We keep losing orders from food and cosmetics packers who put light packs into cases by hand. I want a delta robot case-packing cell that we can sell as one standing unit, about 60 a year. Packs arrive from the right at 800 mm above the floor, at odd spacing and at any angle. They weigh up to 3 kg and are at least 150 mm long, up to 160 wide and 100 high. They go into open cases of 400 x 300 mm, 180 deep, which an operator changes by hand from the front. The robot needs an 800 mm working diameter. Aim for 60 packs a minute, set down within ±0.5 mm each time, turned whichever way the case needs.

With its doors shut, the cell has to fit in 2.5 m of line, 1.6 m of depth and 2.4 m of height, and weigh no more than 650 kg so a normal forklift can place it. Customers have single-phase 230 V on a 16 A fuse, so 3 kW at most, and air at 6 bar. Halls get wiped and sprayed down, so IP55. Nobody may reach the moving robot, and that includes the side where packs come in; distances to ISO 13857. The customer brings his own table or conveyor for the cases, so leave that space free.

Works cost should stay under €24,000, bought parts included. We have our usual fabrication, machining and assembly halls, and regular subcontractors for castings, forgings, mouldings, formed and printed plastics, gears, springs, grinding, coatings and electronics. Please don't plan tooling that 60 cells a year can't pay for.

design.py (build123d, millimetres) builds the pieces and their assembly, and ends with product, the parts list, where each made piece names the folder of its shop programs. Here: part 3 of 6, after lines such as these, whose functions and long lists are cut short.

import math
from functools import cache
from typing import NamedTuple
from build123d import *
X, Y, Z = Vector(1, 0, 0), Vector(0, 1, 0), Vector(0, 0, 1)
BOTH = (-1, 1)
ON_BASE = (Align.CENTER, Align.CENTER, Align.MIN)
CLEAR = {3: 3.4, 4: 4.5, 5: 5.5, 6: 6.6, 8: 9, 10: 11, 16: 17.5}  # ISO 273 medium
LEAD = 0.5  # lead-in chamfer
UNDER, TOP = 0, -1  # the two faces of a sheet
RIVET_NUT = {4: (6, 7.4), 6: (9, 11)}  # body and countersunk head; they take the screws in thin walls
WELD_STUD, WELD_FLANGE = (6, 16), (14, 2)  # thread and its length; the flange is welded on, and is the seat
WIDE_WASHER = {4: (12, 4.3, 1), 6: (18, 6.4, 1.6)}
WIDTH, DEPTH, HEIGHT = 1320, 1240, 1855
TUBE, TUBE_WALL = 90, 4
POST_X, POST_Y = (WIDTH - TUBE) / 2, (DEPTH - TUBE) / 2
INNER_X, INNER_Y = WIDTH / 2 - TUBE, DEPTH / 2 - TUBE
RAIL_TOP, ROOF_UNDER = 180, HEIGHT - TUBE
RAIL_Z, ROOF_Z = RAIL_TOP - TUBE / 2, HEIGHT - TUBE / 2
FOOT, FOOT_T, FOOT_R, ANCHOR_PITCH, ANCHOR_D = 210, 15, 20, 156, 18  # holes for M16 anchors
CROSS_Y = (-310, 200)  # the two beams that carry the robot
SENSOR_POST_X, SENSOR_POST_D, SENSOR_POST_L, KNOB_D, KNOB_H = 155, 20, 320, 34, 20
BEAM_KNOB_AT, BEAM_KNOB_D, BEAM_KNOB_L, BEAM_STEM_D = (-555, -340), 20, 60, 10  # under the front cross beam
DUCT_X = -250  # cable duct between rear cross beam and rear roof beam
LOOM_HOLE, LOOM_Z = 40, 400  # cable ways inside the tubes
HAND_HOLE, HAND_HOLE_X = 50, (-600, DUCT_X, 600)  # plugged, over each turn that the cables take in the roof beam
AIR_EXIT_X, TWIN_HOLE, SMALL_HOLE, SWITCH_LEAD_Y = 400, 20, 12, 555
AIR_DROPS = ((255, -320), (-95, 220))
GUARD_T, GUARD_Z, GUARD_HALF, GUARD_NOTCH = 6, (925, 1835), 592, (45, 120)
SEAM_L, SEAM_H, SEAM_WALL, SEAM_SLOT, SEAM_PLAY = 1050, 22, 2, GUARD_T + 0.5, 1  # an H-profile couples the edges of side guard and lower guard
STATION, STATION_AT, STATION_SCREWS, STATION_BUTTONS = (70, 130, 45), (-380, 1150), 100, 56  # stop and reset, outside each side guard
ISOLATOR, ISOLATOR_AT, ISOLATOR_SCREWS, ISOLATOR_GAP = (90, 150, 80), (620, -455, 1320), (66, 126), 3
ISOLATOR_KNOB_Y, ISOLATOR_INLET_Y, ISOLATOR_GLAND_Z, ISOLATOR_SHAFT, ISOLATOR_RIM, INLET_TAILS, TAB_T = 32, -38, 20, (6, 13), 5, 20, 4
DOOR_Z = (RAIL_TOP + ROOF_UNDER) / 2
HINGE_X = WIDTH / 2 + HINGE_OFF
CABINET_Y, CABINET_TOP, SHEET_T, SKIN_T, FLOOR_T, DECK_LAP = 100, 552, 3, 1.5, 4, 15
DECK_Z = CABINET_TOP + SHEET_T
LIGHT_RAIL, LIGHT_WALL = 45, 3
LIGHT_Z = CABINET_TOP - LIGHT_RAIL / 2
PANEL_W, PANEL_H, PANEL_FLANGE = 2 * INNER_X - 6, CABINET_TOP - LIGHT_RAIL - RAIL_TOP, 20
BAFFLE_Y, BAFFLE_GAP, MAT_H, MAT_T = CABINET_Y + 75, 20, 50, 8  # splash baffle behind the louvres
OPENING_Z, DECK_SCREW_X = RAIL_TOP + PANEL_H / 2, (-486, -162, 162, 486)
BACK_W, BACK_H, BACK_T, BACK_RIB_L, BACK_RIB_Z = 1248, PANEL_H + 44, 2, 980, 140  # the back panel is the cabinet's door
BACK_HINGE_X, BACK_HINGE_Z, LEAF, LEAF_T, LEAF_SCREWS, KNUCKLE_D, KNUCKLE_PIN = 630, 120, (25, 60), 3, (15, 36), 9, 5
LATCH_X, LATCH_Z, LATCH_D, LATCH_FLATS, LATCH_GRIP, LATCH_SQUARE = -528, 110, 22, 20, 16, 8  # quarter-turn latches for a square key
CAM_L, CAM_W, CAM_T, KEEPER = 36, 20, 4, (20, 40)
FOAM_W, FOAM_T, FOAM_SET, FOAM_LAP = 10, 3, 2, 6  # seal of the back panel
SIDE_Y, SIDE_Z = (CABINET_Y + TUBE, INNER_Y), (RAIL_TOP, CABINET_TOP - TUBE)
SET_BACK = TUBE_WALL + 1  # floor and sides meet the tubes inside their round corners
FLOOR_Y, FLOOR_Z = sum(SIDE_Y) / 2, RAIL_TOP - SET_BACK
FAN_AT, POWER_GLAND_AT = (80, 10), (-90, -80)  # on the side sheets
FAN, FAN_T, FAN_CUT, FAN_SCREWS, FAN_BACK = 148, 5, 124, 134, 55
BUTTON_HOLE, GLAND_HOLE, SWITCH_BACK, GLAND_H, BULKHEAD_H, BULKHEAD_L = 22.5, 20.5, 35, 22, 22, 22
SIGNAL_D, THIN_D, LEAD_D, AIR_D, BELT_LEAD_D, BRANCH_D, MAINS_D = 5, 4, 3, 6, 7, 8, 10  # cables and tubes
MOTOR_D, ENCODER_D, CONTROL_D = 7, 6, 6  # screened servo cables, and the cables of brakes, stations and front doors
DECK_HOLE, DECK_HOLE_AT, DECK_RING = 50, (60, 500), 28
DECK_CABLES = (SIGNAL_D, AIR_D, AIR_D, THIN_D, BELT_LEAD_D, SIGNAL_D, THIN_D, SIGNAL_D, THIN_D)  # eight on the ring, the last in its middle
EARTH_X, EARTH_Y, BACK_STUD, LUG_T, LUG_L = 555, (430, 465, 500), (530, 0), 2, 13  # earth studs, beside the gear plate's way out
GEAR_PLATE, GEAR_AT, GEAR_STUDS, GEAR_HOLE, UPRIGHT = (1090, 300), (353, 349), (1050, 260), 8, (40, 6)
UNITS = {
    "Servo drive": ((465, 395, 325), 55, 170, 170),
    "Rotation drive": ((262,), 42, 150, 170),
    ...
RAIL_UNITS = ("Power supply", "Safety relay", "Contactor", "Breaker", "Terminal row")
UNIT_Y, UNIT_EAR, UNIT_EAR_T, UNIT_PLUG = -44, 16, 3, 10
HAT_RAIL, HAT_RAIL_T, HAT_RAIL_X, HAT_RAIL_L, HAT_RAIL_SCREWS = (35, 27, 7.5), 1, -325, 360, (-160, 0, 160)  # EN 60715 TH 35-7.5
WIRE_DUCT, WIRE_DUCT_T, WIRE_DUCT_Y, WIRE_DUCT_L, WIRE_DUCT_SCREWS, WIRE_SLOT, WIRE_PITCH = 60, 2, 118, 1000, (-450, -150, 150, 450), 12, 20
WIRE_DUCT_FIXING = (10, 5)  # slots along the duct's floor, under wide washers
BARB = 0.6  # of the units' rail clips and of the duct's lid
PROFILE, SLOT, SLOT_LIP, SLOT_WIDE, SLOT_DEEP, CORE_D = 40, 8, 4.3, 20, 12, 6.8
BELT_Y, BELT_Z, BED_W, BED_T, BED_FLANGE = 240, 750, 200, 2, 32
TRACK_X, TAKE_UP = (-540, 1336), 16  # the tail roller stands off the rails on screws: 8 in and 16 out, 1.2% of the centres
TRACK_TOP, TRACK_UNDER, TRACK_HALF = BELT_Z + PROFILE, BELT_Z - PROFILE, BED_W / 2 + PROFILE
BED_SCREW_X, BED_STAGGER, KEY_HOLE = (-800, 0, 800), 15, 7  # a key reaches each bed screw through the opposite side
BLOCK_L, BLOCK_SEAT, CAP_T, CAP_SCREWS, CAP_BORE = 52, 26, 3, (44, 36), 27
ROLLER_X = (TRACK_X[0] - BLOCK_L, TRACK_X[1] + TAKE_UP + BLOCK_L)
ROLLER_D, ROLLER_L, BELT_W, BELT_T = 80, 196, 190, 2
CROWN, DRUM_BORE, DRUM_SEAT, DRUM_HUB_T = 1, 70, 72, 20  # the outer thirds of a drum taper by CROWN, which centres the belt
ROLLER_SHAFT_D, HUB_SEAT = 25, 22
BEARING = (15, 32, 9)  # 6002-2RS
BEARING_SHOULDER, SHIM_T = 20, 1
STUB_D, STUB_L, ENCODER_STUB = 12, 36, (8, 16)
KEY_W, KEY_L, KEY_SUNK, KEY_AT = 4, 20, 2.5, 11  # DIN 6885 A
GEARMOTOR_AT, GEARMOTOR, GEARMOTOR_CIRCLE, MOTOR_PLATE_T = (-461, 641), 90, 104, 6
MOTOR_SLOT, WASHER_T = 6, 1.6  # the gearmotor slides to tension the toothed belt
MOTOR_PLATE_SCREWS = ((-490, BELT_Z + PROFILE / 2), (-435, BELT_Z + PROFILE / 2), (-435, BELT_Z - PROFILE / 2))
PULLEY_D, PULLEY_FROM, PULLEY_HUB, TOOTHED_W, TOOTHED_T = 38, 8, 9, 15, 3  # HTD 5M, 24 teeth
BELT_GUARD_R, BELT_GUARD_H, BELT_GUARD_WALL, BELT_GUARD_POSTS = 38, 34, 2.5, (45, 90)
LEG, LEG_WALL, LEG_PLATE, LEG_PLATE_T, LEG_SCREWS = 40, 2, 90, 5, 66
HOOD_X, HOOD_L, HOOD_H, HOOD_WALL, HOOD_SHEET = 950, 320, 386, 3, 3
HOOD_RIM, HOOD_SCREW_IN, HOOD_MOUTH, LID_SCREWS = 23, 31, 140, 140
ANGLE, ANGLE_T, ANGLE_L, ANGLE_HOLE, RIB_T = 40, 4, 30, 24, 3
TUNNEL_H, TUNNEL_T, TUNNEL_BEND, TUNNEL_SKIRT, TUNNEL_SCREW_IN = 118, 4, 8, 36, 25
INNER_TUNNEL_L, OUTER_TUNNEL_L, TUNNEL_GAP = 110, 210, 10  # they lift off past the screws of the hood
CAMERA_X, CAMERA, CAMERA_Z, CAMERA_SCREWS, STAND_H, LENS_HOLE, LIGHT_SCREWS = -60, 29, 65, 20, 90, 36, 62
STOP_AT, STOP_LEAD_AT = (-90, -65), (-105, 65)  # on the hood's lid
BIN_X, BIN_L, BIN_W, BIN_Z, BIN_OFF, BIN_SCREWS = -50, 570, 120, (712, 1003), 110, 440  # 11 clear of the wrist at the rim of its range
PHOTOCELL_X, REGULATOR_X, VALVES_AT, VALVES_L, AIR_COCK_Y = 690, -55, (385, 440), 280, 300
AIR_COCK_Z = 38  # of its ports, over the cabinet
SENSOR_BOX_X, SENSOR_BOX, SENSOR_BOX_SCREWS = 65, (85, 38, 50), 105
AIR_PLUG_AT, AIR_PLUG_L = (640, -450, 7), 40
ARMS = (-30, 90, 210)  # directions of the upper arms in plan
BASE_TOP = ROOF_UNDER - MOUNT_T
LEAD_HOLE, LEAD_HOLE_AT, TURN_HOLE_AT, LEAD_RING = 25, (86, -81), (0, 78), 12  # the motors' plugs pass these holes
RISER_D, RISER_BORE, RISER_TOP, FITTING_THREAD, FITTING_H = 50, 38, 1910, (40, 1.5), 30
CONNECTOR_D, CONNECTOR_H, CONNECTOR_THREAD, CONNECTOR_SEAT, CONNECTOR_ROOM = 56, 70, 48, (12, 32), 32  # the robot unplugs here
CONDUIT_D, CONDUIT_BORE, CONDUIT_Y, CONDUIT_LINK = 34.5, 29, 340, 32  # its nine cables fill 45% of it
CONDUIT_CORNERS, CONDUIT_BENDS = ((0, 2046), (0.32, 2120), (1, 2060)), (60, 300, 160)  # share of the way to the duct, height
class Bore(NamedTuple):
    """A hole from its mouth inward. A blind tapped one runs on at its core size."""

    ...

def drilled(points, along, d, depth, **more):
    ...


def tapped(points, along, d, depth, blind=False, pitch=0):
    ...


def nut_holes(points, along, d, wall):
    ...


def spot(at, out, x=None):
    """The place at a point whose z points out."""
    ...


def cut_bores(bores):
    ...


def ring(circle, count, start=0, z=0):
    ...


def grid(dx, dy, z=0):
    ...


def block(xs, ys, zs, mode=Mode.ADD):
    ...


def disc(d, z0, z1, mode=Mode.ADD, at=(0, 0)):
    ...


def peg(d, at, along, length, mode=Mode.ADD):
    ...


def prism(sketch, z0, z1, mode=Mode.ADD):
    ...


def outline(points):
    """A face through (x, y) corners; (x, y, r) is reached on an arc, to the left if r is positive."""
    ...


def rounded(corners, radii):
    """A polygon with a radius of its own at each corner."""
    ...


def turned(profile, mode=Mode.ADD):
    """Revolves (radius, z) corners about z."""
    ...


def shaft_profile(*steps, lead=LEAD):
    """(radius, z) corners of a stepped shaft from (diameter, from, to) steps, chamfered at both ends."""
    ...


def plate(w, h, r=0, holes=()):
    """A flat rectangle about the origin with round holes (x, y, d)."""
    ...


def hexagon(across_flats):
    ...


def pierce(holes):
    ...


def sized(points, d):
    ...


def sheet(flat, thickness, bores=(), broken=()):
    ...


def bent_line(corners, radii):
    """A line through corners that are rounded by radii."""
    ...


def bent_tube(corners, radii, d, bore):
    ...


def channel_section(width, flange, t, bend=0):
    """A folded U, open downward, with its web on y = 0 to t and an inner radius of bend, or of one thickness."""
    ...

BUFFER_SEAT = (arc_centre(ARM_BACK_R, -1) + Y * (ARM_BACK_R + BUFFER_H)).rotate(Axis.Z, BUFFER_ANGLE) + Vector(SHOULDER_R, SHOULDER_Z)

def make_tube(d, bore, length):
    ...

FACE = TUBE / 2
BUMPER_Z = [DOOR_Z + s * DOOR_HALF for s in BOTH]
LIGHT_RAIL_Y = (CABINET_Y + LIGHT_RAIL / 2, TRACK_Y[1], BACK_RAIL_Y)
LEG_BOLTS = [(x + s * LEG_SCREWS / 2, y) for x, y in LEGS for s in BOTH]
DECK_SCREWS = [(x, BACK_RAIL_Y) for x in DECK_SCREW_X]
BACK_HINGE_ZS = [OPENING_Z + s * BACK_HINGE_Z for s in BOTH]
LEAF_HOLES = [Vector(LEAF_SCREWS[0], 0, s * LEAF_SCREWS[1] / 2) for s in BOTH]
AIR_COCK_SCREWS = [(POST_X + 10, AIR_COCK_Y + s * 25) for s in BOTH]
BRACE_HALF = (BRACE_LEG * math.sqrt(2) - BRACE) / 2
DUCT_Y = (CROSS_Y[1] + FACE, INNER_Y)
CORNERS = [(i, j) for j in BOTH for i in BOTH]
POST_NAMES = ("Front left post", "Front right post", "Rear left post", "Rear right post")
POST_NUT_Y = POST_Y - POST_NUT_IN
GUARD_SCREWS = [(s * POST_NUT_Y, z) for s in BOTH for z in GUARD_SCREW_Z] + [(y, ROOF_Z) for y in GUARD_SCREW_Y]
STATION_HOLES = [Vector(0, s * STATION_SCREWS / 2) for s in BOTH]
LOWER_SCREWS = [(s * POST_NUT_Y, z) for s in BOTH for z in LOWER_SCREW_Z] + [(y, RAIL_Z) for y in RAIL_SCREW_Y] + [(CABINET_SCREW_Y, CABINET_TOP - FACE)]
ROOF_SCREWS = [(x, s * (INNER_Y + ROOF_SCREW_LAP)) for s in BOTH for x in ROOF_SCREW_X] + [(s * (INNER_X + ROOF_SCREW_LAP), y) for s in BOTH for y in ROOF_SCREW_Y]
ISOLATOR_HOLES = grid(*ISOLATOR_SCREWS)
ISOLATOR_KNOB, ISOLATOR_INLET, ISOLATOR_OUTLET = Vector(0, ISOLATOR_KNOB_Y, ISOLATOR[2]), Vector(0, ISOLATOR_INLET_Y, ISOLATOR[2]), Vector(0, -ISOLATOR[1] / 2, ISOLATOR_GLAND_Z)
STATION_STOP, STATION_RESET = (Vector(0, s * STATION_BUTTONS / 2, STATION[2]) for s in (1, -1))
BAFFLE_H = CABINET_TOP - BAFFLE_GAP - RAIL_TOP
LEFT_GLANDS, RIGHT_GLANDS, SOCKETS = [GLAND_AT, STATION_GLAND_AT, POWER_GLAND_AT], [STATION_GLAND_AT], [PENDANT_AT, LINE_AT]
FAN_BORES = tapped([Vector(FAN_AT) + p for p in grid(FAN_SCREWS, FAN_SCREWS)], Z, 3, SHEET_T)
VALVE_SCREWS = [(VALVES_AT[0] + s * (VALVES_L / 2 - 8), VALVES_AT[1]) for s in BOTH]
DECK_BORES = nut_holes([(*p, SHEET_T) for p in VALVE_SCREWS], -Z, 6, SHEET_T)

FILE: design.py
def deck_flat():
    """Laps the rails all round, where it is bedded in sealant, and is notched for the rear posts."""
    half = [(INNER_X + DECK_LAP, CABINET_Y), (INNER_X + DECK_LAP, INNER_Y - 1), (INNER_X - 1, INNER_Y - 1), (INNER_X - 1, DEPTH / 2)]
    with BuildSketch(mode=Mode.PRIVATE) as sketch:
        add(rounded(half + [(-x, y) for x, y in half[::-1]], [2] * 8))
        pierce([*sized(LEG_BOLTS + DECK_SCREWS, 7), (*DECK_HOLE_AT, DECK_HOLE)])
    return sketch.sketch


@cache
def make_deck():
    return sheet(deck_flat(), SHEET_T, DECK_BORES, broken=[UNDER, TOP])


LATCHES = [Vector(LATCH_X, s * LATCH_Z) for s in BOTH]


def latch_section(play=0):
    """Four flats keep a latch from turning in the door."""
    with BuildSketch(mode=Mode.PRIVATE) as sketch:
        Circle((LATCH_D + play) / 2)
        Rectangle(LATCH_FLATS + play, LATCH_FLATS + play, mode=Mode.INTERSECT)
    return sketch.sketch


def back_flat():
    hole = latch_section(0.4)
    with BuildSketch(mode=Mode.PRIVATE) as sketch:
        RectangleRounded(BACK_W, BACK_H, 5)
        with Locations(LATCHES):
            add(hole, mode=Mode.SUBTRACT)
    return sketch.sketch


@cache
def make_back_panel():
    return sheet(back_flat(), BACK_T, broken=[UNDER, TOP])


@cache
def make_back_rib():
    """Two keep the door flat against its seal, within 0.15."""
    return angle_piece(ANGLE, BACK_RIB_L, ())


KNUCKLE_OUT = (LEAF_T + FOAM_SET + BACK_T + LEAF_T) / 2  # from the post; fully open, the leaves lie flat on each other
LEAF_BORES = drilled([p + Y * (LEAF_T - KNUCKLE_OUT) for p in LEAF_HOLES], -Y, CLEAR[4], LEAF_T, sink=9)


@cache
def make_back_hinge():
    """The leaf on the post, with the outer knuckles and the pin, which lies on z."""
    wide, high = LEAF
    with BuildPart() as part:
        block((0, wide), (-KNUCKLE_OUT, LEAF_T - KNUCKLE_OUT), (-high / 2, high / 2))
        disc(KNUCKLE_D, -high / 2, high / 2)
        disc(KNUCKLE_D + 0.6, -high / 4, high / 4, Mode.SUBTRACT)
        disc(KNUCKLE_PIN, -high / 4, high / 4)
        cut_bores(LEAF_BORES)
    return part.part


@cache
def make_back_leaf():
    """The leaf on the door, with the middle knuckle."""
    (wide, high), inner, knuckle = LEAF, FOAM_SET + BACK_T - KNUCKLE_OUT, LEAF[1] / 4 - 0.1
    with BuildPart() as part:
        block((-wide, 0), (inner, inner + LEAF_T), (-high / 2, high / 2))
        for s in BOTH:
            disc(KNUCKLE_D + 0.6, s * knuckle, s * high, Mode.SUBTRACT)
        disc(KNUCKLE_D, -knuckle, knuckle)
        disc(KNUCKLE_PIN + 0.1, -high, high, Mode.SUBTRACT)
    return part.part


@cache
def make_back_latch():
    """The door's outer face is at z = 0."""
    with BuildPart() as part:
        disc(LATCH_D + 6, 0, 4)
        prism(latch_section(), 0.2 - LATCH_GRIP, 0)
        disc(16, -4, 4, Mode.SUBTRACT)
        disc(12.1, -LATCH_GRIP, 0, Mode.SUBTRACT)
    return part.part


SPINDLE_END = 0.2 - LATCH_GRIP - CAM_T
LATCH_SPINDLE_BORES = tapped([Z * SPINDLE_END], Z, 6, 10)


@cache
def make_latch_spindle():
    with BuildPart() as part:
        prism(plate(LATCH_SQUARE, LATCH_SQUARE), SPINDLE_END, 3)
        disc(12, -LATCH_GRIP, -4)
        disc(15.9, -4, -2)
        cut_bores(LATCH_SPINDLE_BORES)
    return part.part


@cache
def make_latch_cam():
    """It points to +x, and its bevelled edges draw the door onto its seal."""
    r, low, high = CAM_W / 2, -LATCH_GRIP - CAM_T, -LATCH_GRIP
    with BuildPart() as part:
        extrude(Plane.YZ.offset(-r) * outline([(-r, low), (r, low), (r, high - 1.5), (r - 4, high), (4 - r, high), (-r, high - 1.5)]), CAM_L + r, dir=X)
        prism(Pos((CAM_L - r) / 2, 0) * plate(CAM_L + r, CAM_W, 6), low, high, Mode.INTERSECT)
        prism(plate(LATCH_SQUARE + 0.1, LATCH_SQUARE + 0.1), low, high, Mode.SUBTRACT)
    return part.part


def keeper_flat():
    """Its edge on x = 0 is welded to the post."""
    wide, high = KEEPER
    return rounded([(0, -high / 2), (wide, -high / 2), (wide, high / 2), (0, high / 2)], (0, 4, 4, 0))


@cache
def make_latch_keeper():
    return sheet(keeper_flat(), TAB_T)


@cache
def make_back_seal():
    """Hinges and latches set its squeeze."""
    with BuildPart() as part:
        for lap, mode in ((FOAM_LAP + FOAM_W, Mode.ADD), (FOAM_LAP, Mode.SUBTRACT)):
            prism(plate(2 * (INNER_X + lap), PANEL_H + 2 * lap), 0, FOAM_T, mode)
    return part.part


@cache
def make_earth_lug():
    with BuildPart() as part:
        disc(12, 0, LUG_T)
        block((0, LUG_L + 4), (-3.5, 3.5), (0, LUG_T))
        disc(6.4, 0, LUG_T, Mode.SUBTRACT)
    return part.part


@cache
def make_weld_stud():
    with BuildPart() as part:
        turned(shaft_profile((WELD_STUD[0], 0, WELD_FLANGE[1] + WELD_STUD[1])))
        disc(WELD_FLANGE[0], 0, WELD_FLANGE[1])
    return part.part


UPRIGHT_H = CABINET_TOP - LIGHT_RAIL - FLOOR_Z


def upright_flat():
    return plate(UPRIGHT[0], UPRIGHT_H)


@cache
def make_plate_upright():
    return sheet(upright_flat(), UPRIGHT[1])


UNIT_SCREWS = [(x, UNIT_Y + s * (high + UNIT_EAR) / 2) for name, (xs, _, high, _) in UNITS.items() if name not in RAIL_UNITS for x in xs for s in BOTH]
HAT_SCREWS, DUCT_SCREWS = [(HAT_RAIL_X + x, UNIT_Y) for x in HAT_RAIL_SCREWS], [(x, WIRE_DUCT_Y) for x in WIRE_DUCT_SCREWS]
GEAR_BORES = tapped([(*p, SHEET_T) for p in UNIT_SCREWS + HAT_SCREWS + DUCT_SCREWS], -Z, 4, SHEET_T)


def gear_plate_flat():
    return plate(*GEAR_PLATE, 5, sized(grid(*GEAR_STUDS), GEAR_HOLE))


@cache
def make_gear_plate():
    return sheet(gear_plate_flat(), SHEET_T, GEAR_BORES)


def both_sides(half, length):
    """A section along x from (y, z) corners of its one half."""
    extrude(Plane.YZ * outline(half + [(-y, z) for y, z in half[::-1]]), length / 2, both=True)


@cache
def make_hat_rail():
    (brim, web, high), t = HAT_RAIL, HAT_RAIL_T
    with BuildPart() as part:
        both_sides([(web / 2, 0), (web / 2, high - t), (brim / 2, high - t), (brim / 2, high), (web / 2 - t, high), (web / 2 - t, t)], HAT_RAIL_L)
        cut_bores(drilled([X * x for x in HAT_RAIL_SCREWS], Z, CLEAR[4], t))
    return part.part


@cache
def make_wire_duct():
    r, t = WIRE_DUCT / 2, WIRE_DUCT_T
    with BuildPart() as part:
        both_sides([(r, 0), (r, WIRE_DUCT - 3), (r + BARB, WIRE_DUCT - 3), (r, WIRE_DUCT), (r - t, WIRE_DUCT), (r - t, t)], WIRE_DUCT_L)
        with Locations(Z * 8), GridLocations(WIRE_PITCH, 0, WIRE_DUCT_L // WIRE_PITCH - 1, 1):
            Box(WIRE_SLOT, 2 * WIRE_DUCT, WIRE_DUCT, align=ON_BASE, mode=Mode.SUBTRACT)
        with BuildSketch(), Locations([X * x for x in WIRE_DUCT_SCREWS]):
            SlotOverall(*WIRE_DUCT_FIXING)
        extrude(amount=t, mode=Mode.SUBTRACT)
    return part.part


@cache
def make_duct_lid():
    r, top = WIRE_DUCT / 2 + 0.05, WIRE_DUCT
    with BuildPart() as part:
        both_sides([(r + BARB, top), (r + BARB, top - 3.05), (r, top - 3.05), (r + BARB, top - 5), (r + 2, top - 5), (r + 2, top + 1.5)], WIRE_DUCT_L)
    return part.part


@cache
def make_unit(name):
    """A cabinet unit on two screw ears, with its plugs in front; the gear plate is at z = 0."""
    _, w, h, d = UNITS[name]
    with BuildPart() as part:
        prism(plate(w, h, 2), 0, d)
        prism(plate(w - 8, h + 2 * UNIT_EAR, 2, [(0, s * (h + UNIT_EAR) / 2, CLEAR[4]) for s in BOTH]), 0, UNIT_EAR_T)
        block((-w / 2 + 6, w / 2 - 6), (-h / 2 + 6, h / 2 - 6), (d, d + UNIT_PLUG))
    return part.part


@cache
def make_rail_unit(name):
    """A cabinet unit whose sprung clip takes the brims of a TH 35 rail; the gear plate is at z = 0."""
    (_, w, h, d), r, top = UNITS[name], HAT_RAIL[0] / 2 + 0.05, HAT_RAIL[2]
    under = top - HAT_RAIL_T - 0.05
    with BuildPart() as part:
        prism(plate(w, h, 2), top, top + d - UNIT_PLUG)
        prism(plate(w, 45, 2), top, top + d)
        for s in BOTH:
            clip = [(r, top), (r, under), (r - BARB, under), (r, under - 3), (r + 1.5, under - 3), (r + 1.5, top)]
            extrude(Plane.YZ * outline([(s * y, z) for y, z in clip]), w / 2 - 2, both=True)
    return part.part


@cache
def make_panel_head(d, high, thread=22):
    """A panel-mounted button or socket: its neck points to -z."""
    with BuildPart() as part:
        disc(thread + 8, 0, 6)
        disc(thread - 4, 6, high / 2)
        disc(d, high / 2, high)
        fillet(part.edges().sort_by(Axis.Z)[-1], 3)
        disc(thread, -SWITCH_BACK, 0)
    return part.part


@cache
def make_gland(thread, high, *holes, length=9):
    """Cable gland, closed on its cables (x, y, d), or conduit fitting; its thread points to -z."""
    with BuildPart() as part:
        disc(thread + 4, 5, high)
        fillet(part.edges().sort_by(Axis.Z)[-1], 1.5)
        prism(hexagon(thread + 5), 0, 5)
        disc(thread, -length, 0)
        for x, y, d in holes:
            disc(d, -length, high, Mode.SUBTRACT, (x, y))
    return part.part


CONDUIT_SEAT, CONDUIT_BARB = 18, 0.4


@cache
def make_conduit_fitting():
    """Its barb snaps into a groove of the conduit."""
    r, barb = CONDUIT_D / 2 + 0.1, CONDUIT_D / 2 - CONDUIT_BARB
    with BuildPart() as part:
        add(make_gland(FITTING_THREAD[0], FITTING_H, (0, 0, CONDUIT_BORE + 2), length=11))
        turned([(0, FITTING_H - CONDUIT_SEAT), (r, FITTING_H - CONDUIT_SEAT), (r, FITTING_H - 2), (barb, FITTING_H - 2), (r, FITTING_H), (0, FITTING_H)], Mode.SUBTRACT)
    return part.part


CONDUIT_PATH = [(0, 0, RISER_TOP + CONNECTOR_H + FITTING_H - CONDUIT_SEAT), *[(s * DUCT_X, s * CONDUIT_Y, z) for s, z in CONDUIT_CORNERS], (DUCT_X, CONDUIT_Y, HEIGHT + FITTING_H - CONDUIT_SEAT)]


@cache
def make_conduit():
    """A seam runs round it between each two links; the fittings snap into the first and the last."""
    corners = [Vector(p) - Vector(CONDUIT_PATH[0]) for p in CONDUIT_PATH]
    line = bent_line(corners, CONDUIT_BENDS)
    links = round(line.length / CONDUIT_LINK)
    seams = [spot(line @ (k / links), line % (k / links)) for k in range(1, links)]
    with BuildPart() as part:
        bent_tube(corners, CONDUIT_BENDS, CONDUIT_D, CONDUIT_BORE)
        with Locations(*[Pos(p + Z * (CONDUIT_SEAT - 2.1)) for p in (corners[0], corners[-1])], *seams):
            add(make_tube(CONDUIT_D + 2, CONDUIT_D - 2 * CONDUIT_BARB - 0.2, 2.2), mode=Mode.SUBTRACT)
    return part.part


DECK_WAYS = [(p.X, p.Y, d) for p, d in zip([*ring(DECK_RING, 8), Vector()], DECK_CABLES)]
LOBE_WAYS = [(p.X, p.Y, d) for p, d in zip(ring(LEAD_RING, 3), (MOTOR_D, ENCODER_D, THIN_D))]
ROOF_WAYS = [(0, s * (AIR_D / 2 + 1), AIR_D) for s in BOTH]
SWITCH_WAYS = [(s * (SIGNAL_D / 2 + 1.5), 0, d) for s, d in zip(BOTH, (LEAD_D, SIGNAL_D))]


@cache
def make_grommet(hole, wall, *ways):
    """It has a way (x, y, d) for each cable, and seals on it."""
    with BuildPart() as part:
        disc(hole, -wall, 0)
        disc(hole + 4, 0, 2)
        disc(hole + 1.4, -wall - 2, -wall)
        for x, y, d in ways:
            disc(d, -wall - 2, 2, Mode.SUBTRACT, (x, y))
    return part.part


# ================================================================ Conveyor
TRACK_L = TRACK_X[1] - TRACK_X[0]
BED_HOLE_X = [x + s * BED_STAGGER for x in BED_SCREW_X for s in BOTH]
TRACK_BORES = [
    *[b for s in BOTH for b in tapped([(s * TRACK_L / 2, 0, t * PROFILE / 2) for t in BOTH], X * -s, 8, 36)],
    *drilled([(x - BED_STAGGER, PROFILE / 2, PROFILE / 2) for x in BED_SCREW_X], -Y, KEY_HOLE, PROFILE),
]


def track_section():
    half = PROFILE / 2
    side = [(SLOT / 2, 0), (SLOT / 2, -SLOT_LIP), (SLOT_WIDE / 2, -SLOT_LIP), (SLOT_WIDE / 2, -6.5), (SLOT / 2 + 0.5, -SLOT_DEEP)]
    slot = outline(side + [(-x, y) for x, y in side[::-1]])
    with BuildSketch(mode=Mode.PRIVATE) as sketch:
        RectangleRounded(PROFILE, 2 * PROFILE, 2)
        for s in BOTH:
            with Locations(Location((0, s * PROFILE), 90 - 90 * s), *[Location((t * half, s * half), -90 * t) for t in BOTH]):
                add(slot, mode=Mode.SUBTRACT)
        pierce([(0, s * half, CORE_D) for s in BOTH])
        add(rounded([(17, -7), (17, 7), (11, 7), (5, 13), (-5, 13), (-11, 7), (-17, 7), (-17, -7), (-11, -7), (-5, -13), (5, -13), (11, -7)], [1] * 12), mode=Mode.SUBTRACT)
    return sketch.sketch


@cache
def make_conveyor_rail():
    with BuildPart() as part:
        extrude(Plane.YZ * track_section(), TRACK_L / 2, both=True)
        cut_bores(TRACK_BORES)
    return part.part


@cache
def make_slot_nut():
    """The profile's face is at z = 0, the slot runs along x."""
    side = [(3.8, -2.3), (3.8, -SLOT_LIP), (7, -SLOT_LIP), (7, -8), (4.8, -10)]
    with BuildPart() as part:
        extrude(Plane.YZ * outline(side + [(-x, y) for x, y in side[::-1]]), 10, both=True)
        disc(6, -10, 0, Mode.SUBTRACT)
    return part.part


BED_HOLE_Z = BED_T - PROFILE / 2


@cache
def make_slider_bed():
    with BuildPart() as part:
        extrude(Plane.YZ * channel_section(BED_W, BED_FLANGE, BED_T), TRACK_L / 2, both=True)
        cut_bores(drilled([(x, -BED_W / 2, BED_HOLE_Z) for x in BED_HOLE_X], Y, KEY_HOLE, BED_W))
    return part.part


def end_outline(length=BLOCK_L):
    return outline([(-length, -PROFILE), (0, -PROFILE), (PROFILE, 0, PROFILE), (0, PROFILE, PROFILE), (-length, PROFILE)])


BLOCK_FACE_BORES = tapped(grid(*CAP_SCREWS), -Z, 4, 10.5, blind=True)
BLOCK_BOLTS = [Vector(BLOCK_SEAT, s * PROFILE / 2, -PROFILE / 2) for s in BOTH]
BLOCK_BORES = drilled(BLOCK_BOLTS, -X, CLEAR[8], BLOCK_L + BLOCK_SEAT)


@cache
def make_end_block():
    """Roller axis on z, outer face on z = 0, nose toward +x."""
    with BuildPart() as part:
        extrude(end_outline(), PROFILE, dir=-Z)
        cut_bores([Bore(Vector(), -Z, BEARING[1], BEARING[2] + SHIM_T, sink=BEARING[1] + 2 * LEAD), Bore(Vector(), -Z, CAP_BORE, PROFILE), *BLOCK_FACE_BORES, *BLOCK_BORES, *drilled(BLOCK_BOLTS, X, 14, PROFILE)])
    return part.part


def cap_flat(length, *shaft_hole):
    with BuildSketch(mode=Mode.PRIVATE) as sketch:
        add(end_outline(length))
        pierce([*shaft_hole, *sized(grid(*CAP_SCREWS), CLEAR[4])])
    return sketch.sketch


def bearing_cap_flat():
    """It reaches over the take-up."""
    return cap_flat(BLOCK_L + TAKE_UP)


def encoder_cap_flat():
    return cap_flat(BLOCK_L, (0, 0, ENCODER_STUB[0] + 2))


@cache
def make_bearing_cap():
    return sheet(bearing_cap_flat(), CAP_T)


@cache
def make_encoder_cap():
    return sheet(encoder_cap_flat(), CAP_T)


JOURNAL_END, DRUM_HALF = TRACK_HALF - SHIM_T, ROLLER_L / 2
HUB_FROM = DRUM_HALF - DRUM_HUB_T
DRUM_OUTSIDE = [((ROLLER_D - CROWN) / 2, -DRUM_HALF), (ROLLER_D / 2, -DRUM_HALF / 3), (ROLLER_D / 2, DRUM_HALF / 3), ((ROLLER_D - CROWN) / 2, DRUM_HALF)]
DRUM_HUB_PROFILE = shaft_profile((DRUM_SEAT + 0.08, 0, DRUM_HUB_T))


@cache
def make_roller():
    """A crowned drum with a seat for a hub in each end."""
    with BuildPart() as part:
        turned([(DRUM_BORE / 2, -DRUM_HALF), *DRUM_OUTSIDE, (DRUM_BORE / 2, DRUM_HALF)])
        cut_bores([Bore(Z * s * DRUM_HALF, Z * -s, DRUM_SEAT, DRUM_HUB_T, sink=DRUM_SEAT + 2 * LEAD) for s in BOTH])
    return part.part


@cache
def make_roller_hub():
    with BuildPart() as part:
        turned(DRUM_HUB_PROFILE)
        cut_bores([Bore(Vector(), Z, HUB_SEAT, DRUM_HUB_T, sink=HUB_SEAT + 2 * LEAD)])
    return part.part


def roller_steps():
    shoulder = JOURNAL_END - BEARING[2]
    half = [(HUB_SEAT + 0.06, HUB_FROM, DRUM_HALF), (BEARING_SHOULDER, DRUM_HALF, shoulder), (BEARING[0] + 0.01, shoulder, JOURNAL_END)]
    return [*[(d, -b, -a) for d, a, b in half[::-1]], (ROLLER_SHAFT_D, -HUB_FROM, HUB_FROM), *half]


TAIL_PROFILE = shaft_profile(*roller_steps())
HEAD_PROFILE = shaft_profile((ENCODER_STUB[0] - 0.03, -TRACK_HALF - ENCODER_STUB[1], -JOURNAL_END), *roller_steps(), (STUB_D - 0.02, JOURNAL_END, TRACK_HALF + STUB_L))


@cache
def make_tail_shaft():
    with BuildPart() as part:
        turned(TAIL_PROFILE)
    return part.part


def key(z, mode=Mode.ADD):
    """A parallel key, or its seat, in the +x side of a stub."""
    r, end = KEY_W / 2, (KEY_L - KEY_W) / 2
    plan = outline([(r, -end, r), (r, end), (0, end + r, r), (-r, end, r), (-r, -end), (0, -end - r, r)])
    extrude(Pos(STUB_D / 2 - KEY_SUNK, 0, z) * Plane.YZ.location * plan, KEY_W, dir=X, mode=mode)


@cache
def make_pulley_key():
    with BuildPart() as part:
        key(KEY_AT)
    return part.part


@cache
def make_head_shaft():
    with BuildPart() as part:
        turned(HEAD_PROFILE)
        key(TRACK_HALF + PULLEY_FROM + KEY_AT, Mode.SUBTRACT)
    return part.part


@cache
def make_band(centres, d, thickness, width):
    """An endless belt round two equal wheels, the first at the origin."""
    with BuildPart() as part:
        with BuildSketch():
            with Locations((centres / 2, 0)):
                SlotCenterToCenter(centres, d + 2 * thickness)
                SlotCenterToCenter(centres, d, mode=Mode.SUBTRACT)
        extrude(amount=width / 2, both=True)
    return part.part


# The drive side: origin on the head roller in the rear rail's outer face, x toward the belt's head end, y up, z outward
def drive_side(x, z):
    return Vector(ROLLER_X[0] - x, z - BELT_Z)


GEARMOTOR_XY = drive_side(*GEARMOTOR_AT)
GEARMOTOR_SCREWS = [GEARMOTOR_XY + p for p in ring(GEARMOTOR_CIRCLE, 4, 45)]
DRIVE_ANGLE = math.degrees(math.atan2(GEARMOTOR_XY.Y, GEARMOTOR_XY.X))
GUARD_POSTS = [GEARMOTOR_XY.normalized() * s for s in BELT_GUARD_POSTS]
MOTOR_PLATE_BORES = tapped([p + Z * MOTOR_PLATE_T for p in GUARD_POSTS], -Z, 4, MOTOR_PLATE_T)

def motor_plate_flat():
    x0, y0, x1 = GEARMOTOR_XY.X - 52, GEARMOTOR_XY.Y - 52, PROFILE
    corners = [(x0, y0), (GEARMOTOR_XY.X + 56, y0), (x1, -PROFILE / 2 - 2), (x1, PROFILE), (x0, PROFILE)]
    with BuildSketch(mode=Mode.PRIVATE) as sketch:
        add(rounded(corners, (8, 8, 30, 30, 8)))
        pierce([(0, 0, CAP_BORE - 4), (GEARMOTOR_XY.X, GEARMOTOR_XY.Y, 20), *sized(grid(*CAP_SCREWS), CLEAR[4] + 0.5), *sized([drive_side(*p) for p in MOTOR_PLATE_SCREWS], 7)])
        with Locations(GEARMOTOR_SCREWS):
            SlotCenterToCenter(MOTOR_SLOT, 7, DRIVE_ANGLE, mode=Mode.SUBTRACT)
    return sketch.sketch


@cache
def make_motor_plate():
    return sheet(motor_plate_flat(), MOTOR_PLATE_T, MOTOR_PLATE_BORES)


@cache
def make_belt_guard():
    with BuildPart() as part:
        with BuildSketch():
            with Locations((GEARMOTOR_XY.length / 2, 0)):
                SlotCenterToCenter(GEARMOTOR_XY.length, 2 * BELT_GUARD_R)
        extrude(amount=BELT_GUARD_H)
        fillet(part.faces().sort_by(Axis.Z)[-1].edges(), 4)
        offset(amount=-BELT_GUARD_WALL, openings=part.faces().sort_by(Axis.Z)[0])
        for x in BELT_GUARD_POSTS:
            disc(11, 0, BELT_GUARD_H - 1, at=(x, 0))
            disc(CLEAR[4], 0, BELT_GUARD_H, Mode.SUBTRACT, (x, 0))
    return part.part


MOTOR_ENTRY = Vector(-85, 10, -112)
GEARMOTOR_BORES = tapped(ring(GEARMOTOR_CIRCLE, 4, 45), -Z, 6, 14) + tapped([MOTOR_ENTRY], X, 16, 10, pitch=1.5)
GEARMOTOR_L = 215


@cache
def make_gearmotor():
    """Gearbox face on z = 0, shaft toward +z, terminal box toward -x."""
    with BuildPart() as part:
        disc(GEARMOTOR + 8, -GEARMOTOR_L, 55 - GEARMOTOR_L)
        fillet(part.edges().sort_by(Axis.Z)[0], 10)
        for d in (70, 54, 38):
            add(Pos(0, 0, -GEARMOTOR_L) * make_tube(d, d - 8, 2), mode=Mode.SUBTRACT)
        disc(GEARMOTOR - 8, 55 - GEARMOTOR_L, -65)
        with Locations((0, 0, 55 - GEARMOTOR_L)), PolarLocations(GEARMOTOR / 2 - 3, 20):
            Box(8, 3, GEARMOTOR_L - 120, align=ON_BASE)
        prism(plate(GEARMOTOR, GEARMOTOR, 6), -65, 0)
        block((MOTOR_ENTRY.X, -38), (-15, 40), (-145, -80))
        disc(STUB_D + 0.06, -45, 0, Mode.SUBTRACT)
        disc(40.2, -35.1, -19.9, Mode.SUBTRACT)
        cut_bores(GEARMOTOR_BORES)
    return part.part


@cache
def make_gearmotor_shaft():
    with BuildPart() as part:
        disc(STUB_D, -44, STUB_L)
        disc(40, -35, -20)
        key(PULLEY_FROM + KEY_AT, Mode.SUBTRACT)
    return part.part


PULLEY_BORES = tapped([(13, 0, PULLEY_HUB / 2)], -X, 4, 5.5)


@cache
def make_pulley():
    """Its teeth, and those of its belt, are left off"""
    with BuildPart() as part:
        disc(26, 0, PULLEY_HUB)
        disc(PULLEY_D, PULLEY_HUB, PULLEY_HUB + TOOTHED_W + 3)
        for z in (PULLEY_HUB, PULLEY_HUB + TOOTHED_W + 2):
            disc(PULLEY_D + 6, z, z + 1)
        disc(STUB_D, 0, STUB_L, Mode.SUBTRACT)
        block((0, STUB_D / 2 + 1.8), (-KEY_W / 2, KEY_W / 2), (0, STUB_L), Mode.SUBTRACT)
        cut_bores(PULLEY_BORES)
    return part.part


ENCODER_L = 36


@cache
def make_belt_encoder():
    with BuildPart() as part:
        disc(38, 1, ENCODER_L)
        fillet(part.edges().sort_by(Axis.Z)[-1], 2)
        prism(plate(CAP_SCREWS[0] + 10, CAP_SCREWS[1] + 10, 5, sized(grid(*CAP_SCREWS), CLEAR[4])), 0, 1)
        disc(14.4, 0, 18, Mode.SUBTRACT)
        peg(4, Z * 8, -Y, 20, Mode.SUBTRACT)
    return part.part


ENCODER_HUB_BORES = tapped([(0, -7, 7)], Y, 3, 4)


@cache
def make_encoder_hub():
    with BuildPart() as part:
        add(make_tube(14, ENCODER_STUB[0], 14))
        cut_bores(ENCODER_HUB_BORES)
    return part.part


def leg_plate_flat():
    return plate(LEG_PLATE, LEG, 3, [(s * LEG_SCREWS / 2, 0, 7) for s in BOTH] + [(0, 0, 6)])


@cache
def make_leg_plate():
    return sheet(leg_plate_flat(), LEG_PLATE_T)


# ================================================================ Vision hood, bin and air
SIDE_PANEL_SCREWS = [(s * (HOOD_L / 2 - HOOD_SCREW_IN), 0) for s in BOTH] + [(0, s * (HOOD_H / 2 - HOOD_SCREW_IN)) for s in BOTH]
END_PANEL_SCREWS = [(s * (TRACK_HALF - HOOD_SCREW_IN), 0) for s in BOTH] + [(0, HOOD_H / 2 - HOOD_SCREW_IN)]
LID_SCREW_AT = grid(HOOD_L - PROFILE, LID_SCREWS)
LIGHT_SCREW_AT = [Vector(CAMERA_X, s * LIGHT_SCREWS / 2) for s in BOTH]
LIGHT_LEAD_AT, LIGHT_LEAD_HOLE = (CAMERA_X, 65), 8
STAND_X = CAMERA_X + CAMERA / 2
STAND_SCREW_AT = [Vector(STAND_X + ANGLE_HOLE + 6, s * CAMERA_SCREWS / 2) for s in BOTH]
LID_BORES = nut_holes([p + Z * HOOD_SHEET for p in STAND_SCREW_AT], -Z, 4, HOOD_SHEET)


def hood_side_flat():
    return plate(HOOD_L - 2 * HOOD_RIM, HOOD_H - 2 * HOOD_RIM, 2, sized(SIDE_PANEL_SCREWS, CLEAR[4]))


def hood_end_flat():
    low, high = HOOD_MOUTH - HOOD_H / 2, HOOD_H / 2 - HOOD_RIM
    with BuildSketch(mode=Mode.PRIVATE) as sketch:
        with Locations((0, (low + high) / 2)):
            RectangleRounded(2 * (TRACK_HALF - HOOD_RIM), high - low, 2)
        pierce(sized(END_PANEL_SCREWS, CLEAR[4]))
    return sketch.sketch


def hood_lid_flat():
    return plate(HOOD_L, 2 * TRACK_HALF, 4, [(CAMERA_X, 0, LENS_HOLE), (*LIGHT_LEAD_AT, LIGHT_LEAD_HOLE), (*STOP_LEAD_AT, LIGHT_LEAD_HOLE), (*STOP_AT, BUTTON_HOLE), *sized(LID_SCREW_AT + LIGHT_SCREW_AT, CLEAR[4])])


@cache
def make_hood_side():
    return sheet(hood_side_flat(), HOOD_SHEET)


@cache
def make_hood_end():
    return sheet(hood_end_flat(), HOOD_SHEET)


@cache
def make_hood_lid():
    return sheet(hood_lid_flat(), HOOD_SHEET, LID_BORES, broken=[UNDER, TOP])


TUNNEL_HOLE, TUNNEL_HOLE_Z = 8, -TUNNEL_H - PROFILE / 2


def tunnel_holes(length):
    return [s * (length / 2 - TUNNEL_SCREW_IN) for s in BOTH]


def tunnel(length):
    """Bent hot from PETG; its roof's underside is on z = 0, and its skirts lie on the rails' outer faces."""
    with BuildPart() as part:
        section = channel_section(2 * (TRACK_HALF + TUNNEL_T), TUNNEL_T + TUNNEL_H + TUNNEL_SKIRT, TUNNEL_T, TUNNEL_BEND)
        extrude(Plane.YZ * section, length / 2, both=True)
        cut_bores([b for s in BOTH for b in drilled([(x, s * TRACK_HALF, TUNNEL_HOLE_Z) for x in tunnel_holes(length)], Y * s, TUNNEL_HOLE, TUNNEL_T)])
    return part.part


@cache
def make_inner_tunnel():
    return tunnel(INNER_TUNNEL_L)


@cache
def make_outer_tunnel():
    return tunnel(OUTER_TUNNEL_L)


def angle_piece(high, length, bores):
    """Stock angle along y: the foot toward +x, the upright toward +z."""
    with BuildPart() as part:
        extrude(Plane.XZ * outline([(0, 0), (ANGLE, 0), (ANGLE, ANGLE_T), (ANGLE_T, ANGLE_T), (ANGLE_T, high), (0, high)]), length / 2, both=True)
        cut_bores(bores)
    return part.part


HOOD_FOOT_BORES = drilled([(ANGLE_HOLE, 0, ANGLE_T)], -Z, CLEAR[6], ANGLE_T)
STAND_BORES = drilled([(p.X - STAND_X, p.Y, ANGLE_T) for p in STAND_SCREW_AT], -Z, CLEAR[4], ANGLE_T) + drilled([(ANGLE_T, s * CAMERA_SCREWS / 2, CAMERA_Z) for s in BOTH], -X, CLEAR[3], ANGLE_T)


@cache
def make_hood_foot():
    return angle_piece(ANGLE, ANGLE_L, HOOD_FOOT_BORES)


def foot_rib_flat():
    return outline([(0, 0), (ANGLE, 0), (ANGLE, ANGLE_T), (ANGLE_T, ANGLE), (0, ANGLE)])


@cache
def make_foot_rib():
    return sheet(foot_rib_flat(), RIB_T)


@cache
def make_camera_stand():
    return angle_piece(STAND_H, ANGLE, STAND_BORES)


CAMERA_BORES = tapped([(CAMERA / 2, s * CAMERA_SCREWS / 2, CAMERA_Z) for s in BOTH], -X, 3, 6)


@cache
def make_camera():
    with BuildPart() as part:
        prism(plate(CAMERA, CAMERA, 2), CAMERA_Z - 25, CAMERA_Z + 25)
        disc(28, -8, CAMERA_Z - 25)
        disc(12, CAMERA_Z + 25, CAMERA_Z + 37)
        cut_bores(CAMERA_BORES)
    return part.part


LIGHT_BORES = tapped([(0, s * LIGHT_SCREWS / 2, 0) for s in BOTH], -Z, 4, 9)


@cache
def make_ring_light():
    with BuildPart() as part:
        turned([(20, 0), (20, -12), (35, -24), (39, -24), (39, 0)])
        cut_bores(LIGHT_BORES)
    return part.part


BIN_H = BIN_Z[1] - BIN_Z[0]
BIN_HOLES = [(s * BIN_SCREWS / 2, BELT_Z + t * PROFILE / 2 - BIN_Z[0]) for s in BOTH for t in BOTH]
BIN_HOLE = 11  # the screws pass through both walls, and seat on spacers that are welded to the near one


@cache
def make_bin_wall():
    """A long side with one end folded on: two of them close the bin, which takes rejects by hand. Its middle is at the origin."""
    x, y, t = BIN_L / 2, BIN_W / 2, SKIN_T
    with BuildPart() as part:
        extrude(rounded([(t - x, -y), (x, -y), (x, y - t), (x - t, y - t), (x - t, t - y), (t - x, t - y)], (0, 2 * t, 0, 0, t, 0)), BIN_H, dir=Z)
        cut_bores(drilled([(hx, -y, hz) for hx, hz in BIN_HOLES], Y, BIN_HOLE, t))
    return part.part


def bin_floor_flat():
    return plate(BIN_L - 2 * SKIN_T, BIN_W - 2 * SKIN_T, 2)


@cache
def make_bin_floor():
    return sheet(bin_floor_flat(), SKIN_T)


BIN_SPACER = (16, 7, BIN_OFF)


@cache
def make_bin_spacer():
    return make_tube(*BIN_SPACER)


@cache
def make_photocell():
    """On its own bracket, screwed down at the origin; it looks toward +y."""
    with BuildPart() as part:
        prism(plate(40, 24, 2, [(0, 0, CLEAR[6])]), 0, 2)
        block((-20, -18), (-10, 10), (2, 105))
        block((-18, -7), (-12, 12), (30, 66))
    return part.part


SENSOR_BOX_EARS = [X * s * SENSOR_BOX_SCREWS / 2 for s in BOTH]


@cache
def make_sensor_box():
    """It hangs from two ears, whose backs are on z = 0."""
    with BuildPart() as part:
        prism(plate(*SENSOR_BOX[:2], 4), -SENSOR_BOX[2], 0)
        fillet(part.faces().sort_by(Axis.Z)[0].edges(), 3)
        prism(plate(SENSOR_BOX_SCREWS + 16, 20, 4, sized(SENSOR_BOX_EARS, CLEAR[6])), -2, 0)
    return part.part


@cache
def make_regulator():
    """The filter-regulator hangs from its bracket at the origin."""
    with BuildPart() as part:
        disc(34, -118, -55, at=(-32, 0))
        fillet(part.edges().sort_by(Axis.Z)[0], 10)
        block((-52, -12), (-20, 20), (-55, -2))
        prism(Pos(-20, 0) * plate(64, 36, 2, [(20, 0, CLEAR[6])]), -2, 0)
    return part.part


@cache
def make_valve_terminal():
    with BuildPart() as part:
        prism(plate(VALVES_L, 80, 4, [(s * (VALVES_L / 2 - 8), 0, CLEAR[6]) for s in BOTH]), 0, 10)
        block((20 - VALVES_L / 2, 20), (-35, 35), (10, 68))
        with Locations((70, 0, 10)), GridLocations(24, 0, 4, 1):
            Box(20, 66, 50, align=ON_BASE)
    return part.part


@cache
def make_air_cock():
    with BuildPart() as part:
        prism(plate(30, 66, 3, [(0, s * 25, CLEAR[4]) for s in BOTH]), 0, 5)
        block((-15, 25), (-16, 16), (5, 54))
        peg(30, (25, 0, AIR_COCK_Z), X, 80)
    return part.part


# ================================================================ Standard parts
HEADS = {
    "ISO4762": {3: (5.5, 3, 2.5), 4: (7, 4, 3), 5: (8.5, 5, 4), 6: (10, 6, 5), 8: (13, 8, 6), 16: (24, 16, 14)},
    "ISO7380": {3: (5.7, 1.65, 2), 4: (7.6, 2.2, 2.5), 5: (9.5, 2.75, 3), 6: (10.5, 3.3, 4)},
    "ISO10642": {4: (8.9, 2.45, 2.5), 6: (13.4, 3.7, 4)},
    "ISO4017": {6: (10, 4, 0)},
    "ISO4026": {3: (3, 0, 1.5), 4: (4, 0, 2)},
}


@cache
def make_screw(standard, d, length):
    head, high, key = HEADS[standard][d]
    tip = [(0, -length), (0.4 * d, -length), (d / 2, 0.1 * d - length)]
    with BuildPart() as part:
        if standard == "ISO4762":
            turned([*tip, (d / 2, 0), (head / 2, 0), (head / 2, 0.9 * high), (0.45 * head, high), (0, high)])
        elif standard == "ISO7380":
            turned([*tip, (d / 2, 0), (head / 2, 0), (head / 2, 0.15 * high), (0.62 * key, high, 0.55 * head), (0, high)])
        elif standard == "ISO10642":
            turned([*tip, (d / 2, -high), (head / 2, 0), (0, 0)])
        else:
            turned([*tip, (d / 2, 0), (0, 0)])
        if key:
            top = 0 if standard == "ISO10642" else high
            prism(hexagon(key), top - 0.55 * (high or d), top, Mode.SUBTRACT)
        else:
            prism(hexagon(head), 0, high)
    return part.part


@cache
def make_dowel(d, length):
    with BuildPart() as part:
        turned(shaft_profile((d, 0, length), lead=0.1 * d))
    return part.part


@cache
def make_nut(d, across_flats, high):
    with BuildPart() as part:
        prism(hexagon(across_flats), 0, high)
        disc(d, 0, high, Mode.SUBTRACT)
    return part.part


def nut_thread(d, grip):
    return tapped([Z * (-grip - 2)], -Z, d, 2.2 * d)


@cache
def make_rivet_nut(d, grip):
    """Closed-end and countersunk, as set in a wall whose face is z = 0."""
    (r, rim), (thread,) = (size / 2 for size in RIVET_NUT[d]), nut_thread(d, grip)
    end, bulge = thread.at.Z - thread.depth - 1, r + 0.2 * d
    with BuildPart() as part:
        turned([(0, 0), (rim, 0), (r, r - rim), (r, -grip), (bulge, -grip), (bulge, -grip - 1.5), (r, -grip - 1.5), (r, end), (0, end)])
        cut_bores([thread, Bore(Vector(), -Z, d + 0.6, -thread.at.Z)])
    return part.part


@cache
def make_stud_part(d, high, thread, length, bore=0, bore_l=0):
    """A buffer, plug, pillar or fitting: a round body on z = 0 with a threaded end toward -z."""
    with BuildPart() as part:
        disc(d, 0, high)
        disc(thread, -length, 0)
        if bore:
            disc(bore, high - bore_l, high, Mode.SUBTRACT)
    return part.part


# ================================================================ Where each copy stands
AT = {}
HALF_TURN, FLIP_X, FLIP_Y = Rot(0, 0, 180), Rot(180, 0, 0), Rot(0, 180, 0)


def place(name, places):
    AT.setdefault(name, []).extend(places)


def spots(frame, points, out, lift=0, x=None):
    """Places that face out at points of a frame, lifted off them that way."""
    return [frame * spot(Vector(p) + out * lift, out, x) for p in points]


def on_washers(name, washer, d, places):
    place(washer, places)
    place(name, [p * Pos(0, 0, WIDE_WASHER[d][2]) for p in places])


def outward(side):
    return HALF_TURN if side < 0 else Pos()


def point(frame, p=(0, 0, 0)):
    return (frame * Pos(Vector(p))).position


def way_of(frame, way=Z):
    return point(frame, way) - point(frame)


def rivet_nuts(name, host, bores, d):
    """One in each of these holes that is meant for its size, in every copy of the host."""
    for n, frame in enumerate(AT[host], 1):
        for bore in bores:
            if bore.kind == "nut" and bore.d == RIVET_NUT[d][0]:
                place(name, [frame * spot(bore.at, -bore.along)])
                SET_IN.append([f"{name}-{len(AT[name])}", f"{host}-{n}", "stake"])


def earth_studs(frames):
    """Each frame lies on a sheet's inner face, and its x runs along the lug."""
    for name, z in (("Earth stud", 0), ("Earth lug", WELD_FLANGE[1]), ("Earth nut", WELD_FLANGE[1] + LUG_T)):
        place(name, [frame * Pos(0, 0, z) for frame in frames])


WORLD, SET_IN = Pos(), []

# Frame
for name, (i, j) in zip(POST_NAMES, CORNERS):
    place(name, [Pos(i * POST_X, j * POST_Y, FOOT_T) * outward(i)])
for name, j in (("Front", -1), ("Rear", 1)):
    place(f"{name} roof beam", [Pos(0, j * POST_Y, ROOF_Z)])
    place(f"{name} rail", [Pos(0, j * POST_Y, RAIL_Z)])
    place(f"{name} cross beam", [Pos(0, CROSS_Y[j > 0], ROOF_Z)])
place("Foot plate", [Pos(i * POST_X, j * POST_Y, 0) for i, j in CORNERS])
place("Side beam", [Pos(i * POST_X, 0, ROOF_Z) * outward(i) for i in BOTH])
place("Side rail", [Pos(i * POST_X, 0, RAIL_Z) * turn for i, turn in zip(BOTH, (FLIP_Y, WORLD))])
place("Middle rail", [Pos(0, CABINET_Y + FACE, RAIL_Z)])
place("Cable duct", [Pos(DUCT_X, DUCT_Y[0], ROOF_Z)])
for i, j in CORNERS:
    inward = Vector(0, -j, -1).normalized()
    place("Knee brace", [spot(Vector(i * POST_X, j * INNER_Y, ROOF_UNDER) + inward * BRACE_HALF, (0, -j, 1), inward)])
place("Beam grommet", spots(WORLD, AIR_DROPS, Z, HEIGHT))
place("Switch grommet", [spot((0, SWITCH_LEAD_Y, ROOF_UNDER), -Z, X)])
place("Roof grommet", [Pos(AIR_EXIT_X, POST_Y, HEIGHT)])
place("Post grommet", [spot((i * INNER_X, POST_Y, LOOM_Z), X * -i) for i in BOTH] + [spot((DUCT_X, INNER_Y + TUBE_WALL, ROOF_Z), Y)])
place("Beam plug", [Pos(x, POST_Y, HEIGHT) for x in HAND_HOLE_X])
place("Sensor post", [spot((SENSOR_POST_X, POST_Y, ROOF_UNDER), -Z)])
place("Post knob", spots(AT["Sensor post"][0], [Z * SENSOR_POST_L], Z))
place("Beam knob", [spot((*BEAM_KNOB_AT, ROOF_UNDER), -Z)])
place("Mounting plate", [Pos(0, 0, BASE_TOP)])
place("Buffer block", [Rot(0, 0, a) * Pos(BUFFER_SEAT.X, 0, BUFFER_SEAT.Y) for a in ARMS])
place("Side guard", [spot((-WIDTH / 2 - GUARD_T, 0, 0), X, Y)])
place("Isolator guard", [spot((WIDTH / 2, 0, 0), X, Y)])
place("Lower guard", AT["Side guard"])
place("Infeed guard", AT["Isolator guard"])
place("Seam strip", [Pos(i * (WIDTH + SEAM_SLOT) / 2, 0, GUARD_Z[0]) for i in BOTH])
place("Roof pane", [Pos(0, 0, HEIGHT)])
on_washers("Roof screw", "Roof washer", 6, spots(WORLD, ROOF_SCREWS, Z, HEIGHT + GUARD_T))
on_washers("Guard screw", "Guard washer", 6, [spot((i * (WIDTH / 2 + GUARD_T), y, z), X * i) for i in BOTH for y, z in GUARD_SCREWS + LOWER_SCREWS])
on_washers("Door stop", "Guard washer", 6, [spot((i * WIDTH / 2, j * POST_NUT_Y, z), X * i) for i, j in CORNERS for z in BUMPER_Z])
place("Door bumper", AT["Door stop"])
for i in BOTH:
    place("Station box", [station := spot((i * (WIDTH / 2 + GUARD_T), *STATION_AT), X * i, Y * i)])
    place("Station stop", [station * Pos(STATION_STOP)])
    place("Station reset", [station * Pos(STATION_RESET)])
    on_washers("Station screw", "Station washer", 4, spots(station, STATION_HOLES, -Z, GUARD_T))
place("Isolator", [mains := spot(ISOLATOR_AT, X, Y)])
place("Isolator plate", [mains * Pos(0, 0, -TAB_T)])
place("Isolator screw", spots(mains, ISOLATOR_HOLES, -Z, TAB_T))
place("Isolator knob", [mains * Pos(ISOLATOR_KNOB)])
place("Mains socket", [mains * Pos(ISOLATOR_INLET)])
place("Mains gland", spots(mains, [ISOLATOR_OUTLET], -Y))

# Cabinet
FLOOR = Pos(0, FLOOR_Y, FLOOR_Z)
GEAR = spot((0, *GEAR_AT), Y, -X)
PANEL = spot((0, CABINET_Y + 2 * SKIN_T, OPENING_Z), -Y, X)
SIDES = [spot((i * (WIDTH / 2 - SET_BACK - SHEET_T / 2) - SHEET_T / 2, FLOOR_Y, sum(SIDE_Z) / 2), X, Y) for i in BOTH]
BACK = spot((0, DEPTH / 2 + FOAM_SET + BACK_T, OPENING_Z), -Y, X)
place("Cabinet post", [Pos(i * POST_X, CABINET_Y + FACE, RAIL_TOP) for i in BOTH])
for name, i, sheet_at in zip(("left", "right"), BOTH, SIDES):
    place(f"Cabinet {name} rail", [Pos(i * POST_X, CABINET_Y + FACE, CABINET_TOP - FACE)])
    place(f"Cabinet {name} side", [sheet_at])
for name, y in zip(("front", "middle", "rear"), LIGHT_RAIL_Y):
    place(f"Cabinet {name} rail", [Pos(0, y, LIGHT_Z)])
place("Louvre panel", [PANEL])
place("Splash baffle", [spot((0, BAFFLE_Y, RAIL_TOP + BAFFLE_H / 2), Y, X)])
place("Filter mat", [spot((0, BAFFLE_Y + SKIN_T, CABINET_TOP - MAT_H / 2), Y, X)])
place("Cabinet floor", [FLOOR * Pos(0, 0, -FLOOR_T)])
STUD_SEAT = SHEET_T + WELD_FLANGE[1]
place("Plate upright", spots(GEAR, [(s * GEAR_STUDS[0] / 2, FLOOR_Z + UPRIGHT_H / 2 - GEAR_AT[1]) for s in BOTH], Z, -STUD_SEAT - UPRIGHT[1], X))
place("Plate stud", spots(GEAR, grid(*GEAR_STUDS), Z, -STUD_SEAT))
place("Gear plate", [GEAR * Pos(0, 0, -SHEET_T)])
on_washers("Plate nut", "Plate washer", 6, spots(GEAR, grid(*GEAR_STUDS), Z))
place("Hat rail", [GEAR * Pos(HAT_RAIL_X, UNIT_Y, 0)])
for name in ("Wire duct", "Duct lid"):
    place(name, [GEAR * Pos(0, WIRE_DUCT_Y, 0)])
for name, (xs, *_) in UNITS.items():
    place(name, [GEAR * Pos(x, UNIT_Y, 0) for x in xs])
place("Unit screw", spots(GEAR, UNIT_SCREWS, Z, UNIT_EAR_T))
place("Rail screw", spots(GEAR, HAT_SCREWS, Z, HAT_RAIL_T))
on_washers("Duct screw", "Duct washer", 4, spots(GEAR, DUCT_SCREWS, Z, WIRE_DUCT_T))
earth_studs([*[spot((EARTH_X, y, FLOOR_Z), Z, Y) for y in EARTH_Y], spot((EARTH_X, EARTH_Y[1], CABINET_TOP), -Z, Y), BACK * spot((*BACK_STUD, BACK_T), Z, -X)])
place("Filter fan", spots(SIDES[0], [FAN_AT], -Z, x=X))
place("Fan screw", spots(SIDES[0], [b.at for b in FAN_BORES], -Z, FAN_T))
place("Side gland", spots(SIDES[0], LEFT_GLANDS, -Z) + spots(SIDES[1], RIGHT_GLANDS, Z, SHEET_T))
place("Mains gland", spots(SIDES[1], [POWER_GLAND_AT], Z, SHEET_T))
place("Signal socket", spots(SIDES[1], SOCKETS, Z, SHEET_T))
place("Gland nut", spots(SIDES[0], LEFT_GLANDS, Z, SHEET_T) + spots(SIDES[1], [POWER_GLAND_AT, *RIGHT_GLANDS, *SOCKETS], -Z))
place("Deck", [Pos(0, 0, CABINET_TOP)])
place("Deck screw", spots(WORLD, DECK_SCREWS, Z, DECK_Z))
place("Deck grommet", [Pos(*DECK_HOLE_AT, DECK_Z)])
place("Back panel", [BACK])
place("Back seal", [BACK * Pos(0, 0, BACK_T)])
place("Back rib", [BACK * spot((0, s * BACK_RIB_Z, BACK_T + ANGLE), -Z, Y * -s) for s in BOTH])
for name in ("Back hinge", "Back leaf"):
    place(name, [Pos(BACK_HINGE_X, DEPTH / 2 + KNUCKLE_OUT, z) for z in BACK_HINGE_ZS])
place("Back screw", [p for leaf in AT["Back hinge"] for p in spots(leaf, [b.at for b in LEAF_BORES], Y)])
for name in ("Back latch", "Latch spindle", "Latch cam"):
    place(name, spots(BACK, LATCHES, -Z, x=-X))
place("Latch nut", spots(BACK, LATCHES, Z, BACK_T))
place("Cam screw", spots(BACK, LATCHES, Z, LATCH_GRIP + CAM_T))
place("Latch keeper", spots(BACK, [(-INNER_X, p.Y) for p in LATCHES], Z, LATCH_GRIP - TAB_T, X))
place("Valve terminal", [Pos(*VALVES_AT, DECK_Z)])

place("Valve screw", spots(WORLD, VALVE_SCREWS, Z, DECK_Z + 10))
place("Air cock", [Pos(POST_X + 10, AIR_COCK_Y, CABINET_TOP)])
place("Air plug", [spot(AIR_PLUG_AT, Y)])
place("Air cock screw", spots(WORLD, AIR_COCK_SCREWS, Z, CABINET_TOP + 5))

# Doors: the front ones catch at the bottom rail; the rear ones at the roof beam
DOORS = [Pos(i * HINGE_X, j * POST_Y, DOOR_Z) * turn for (i, j), turn in zip(CORNERS, (WORLD, FLIP_Y, FLIP_X, HALF_TURN))]
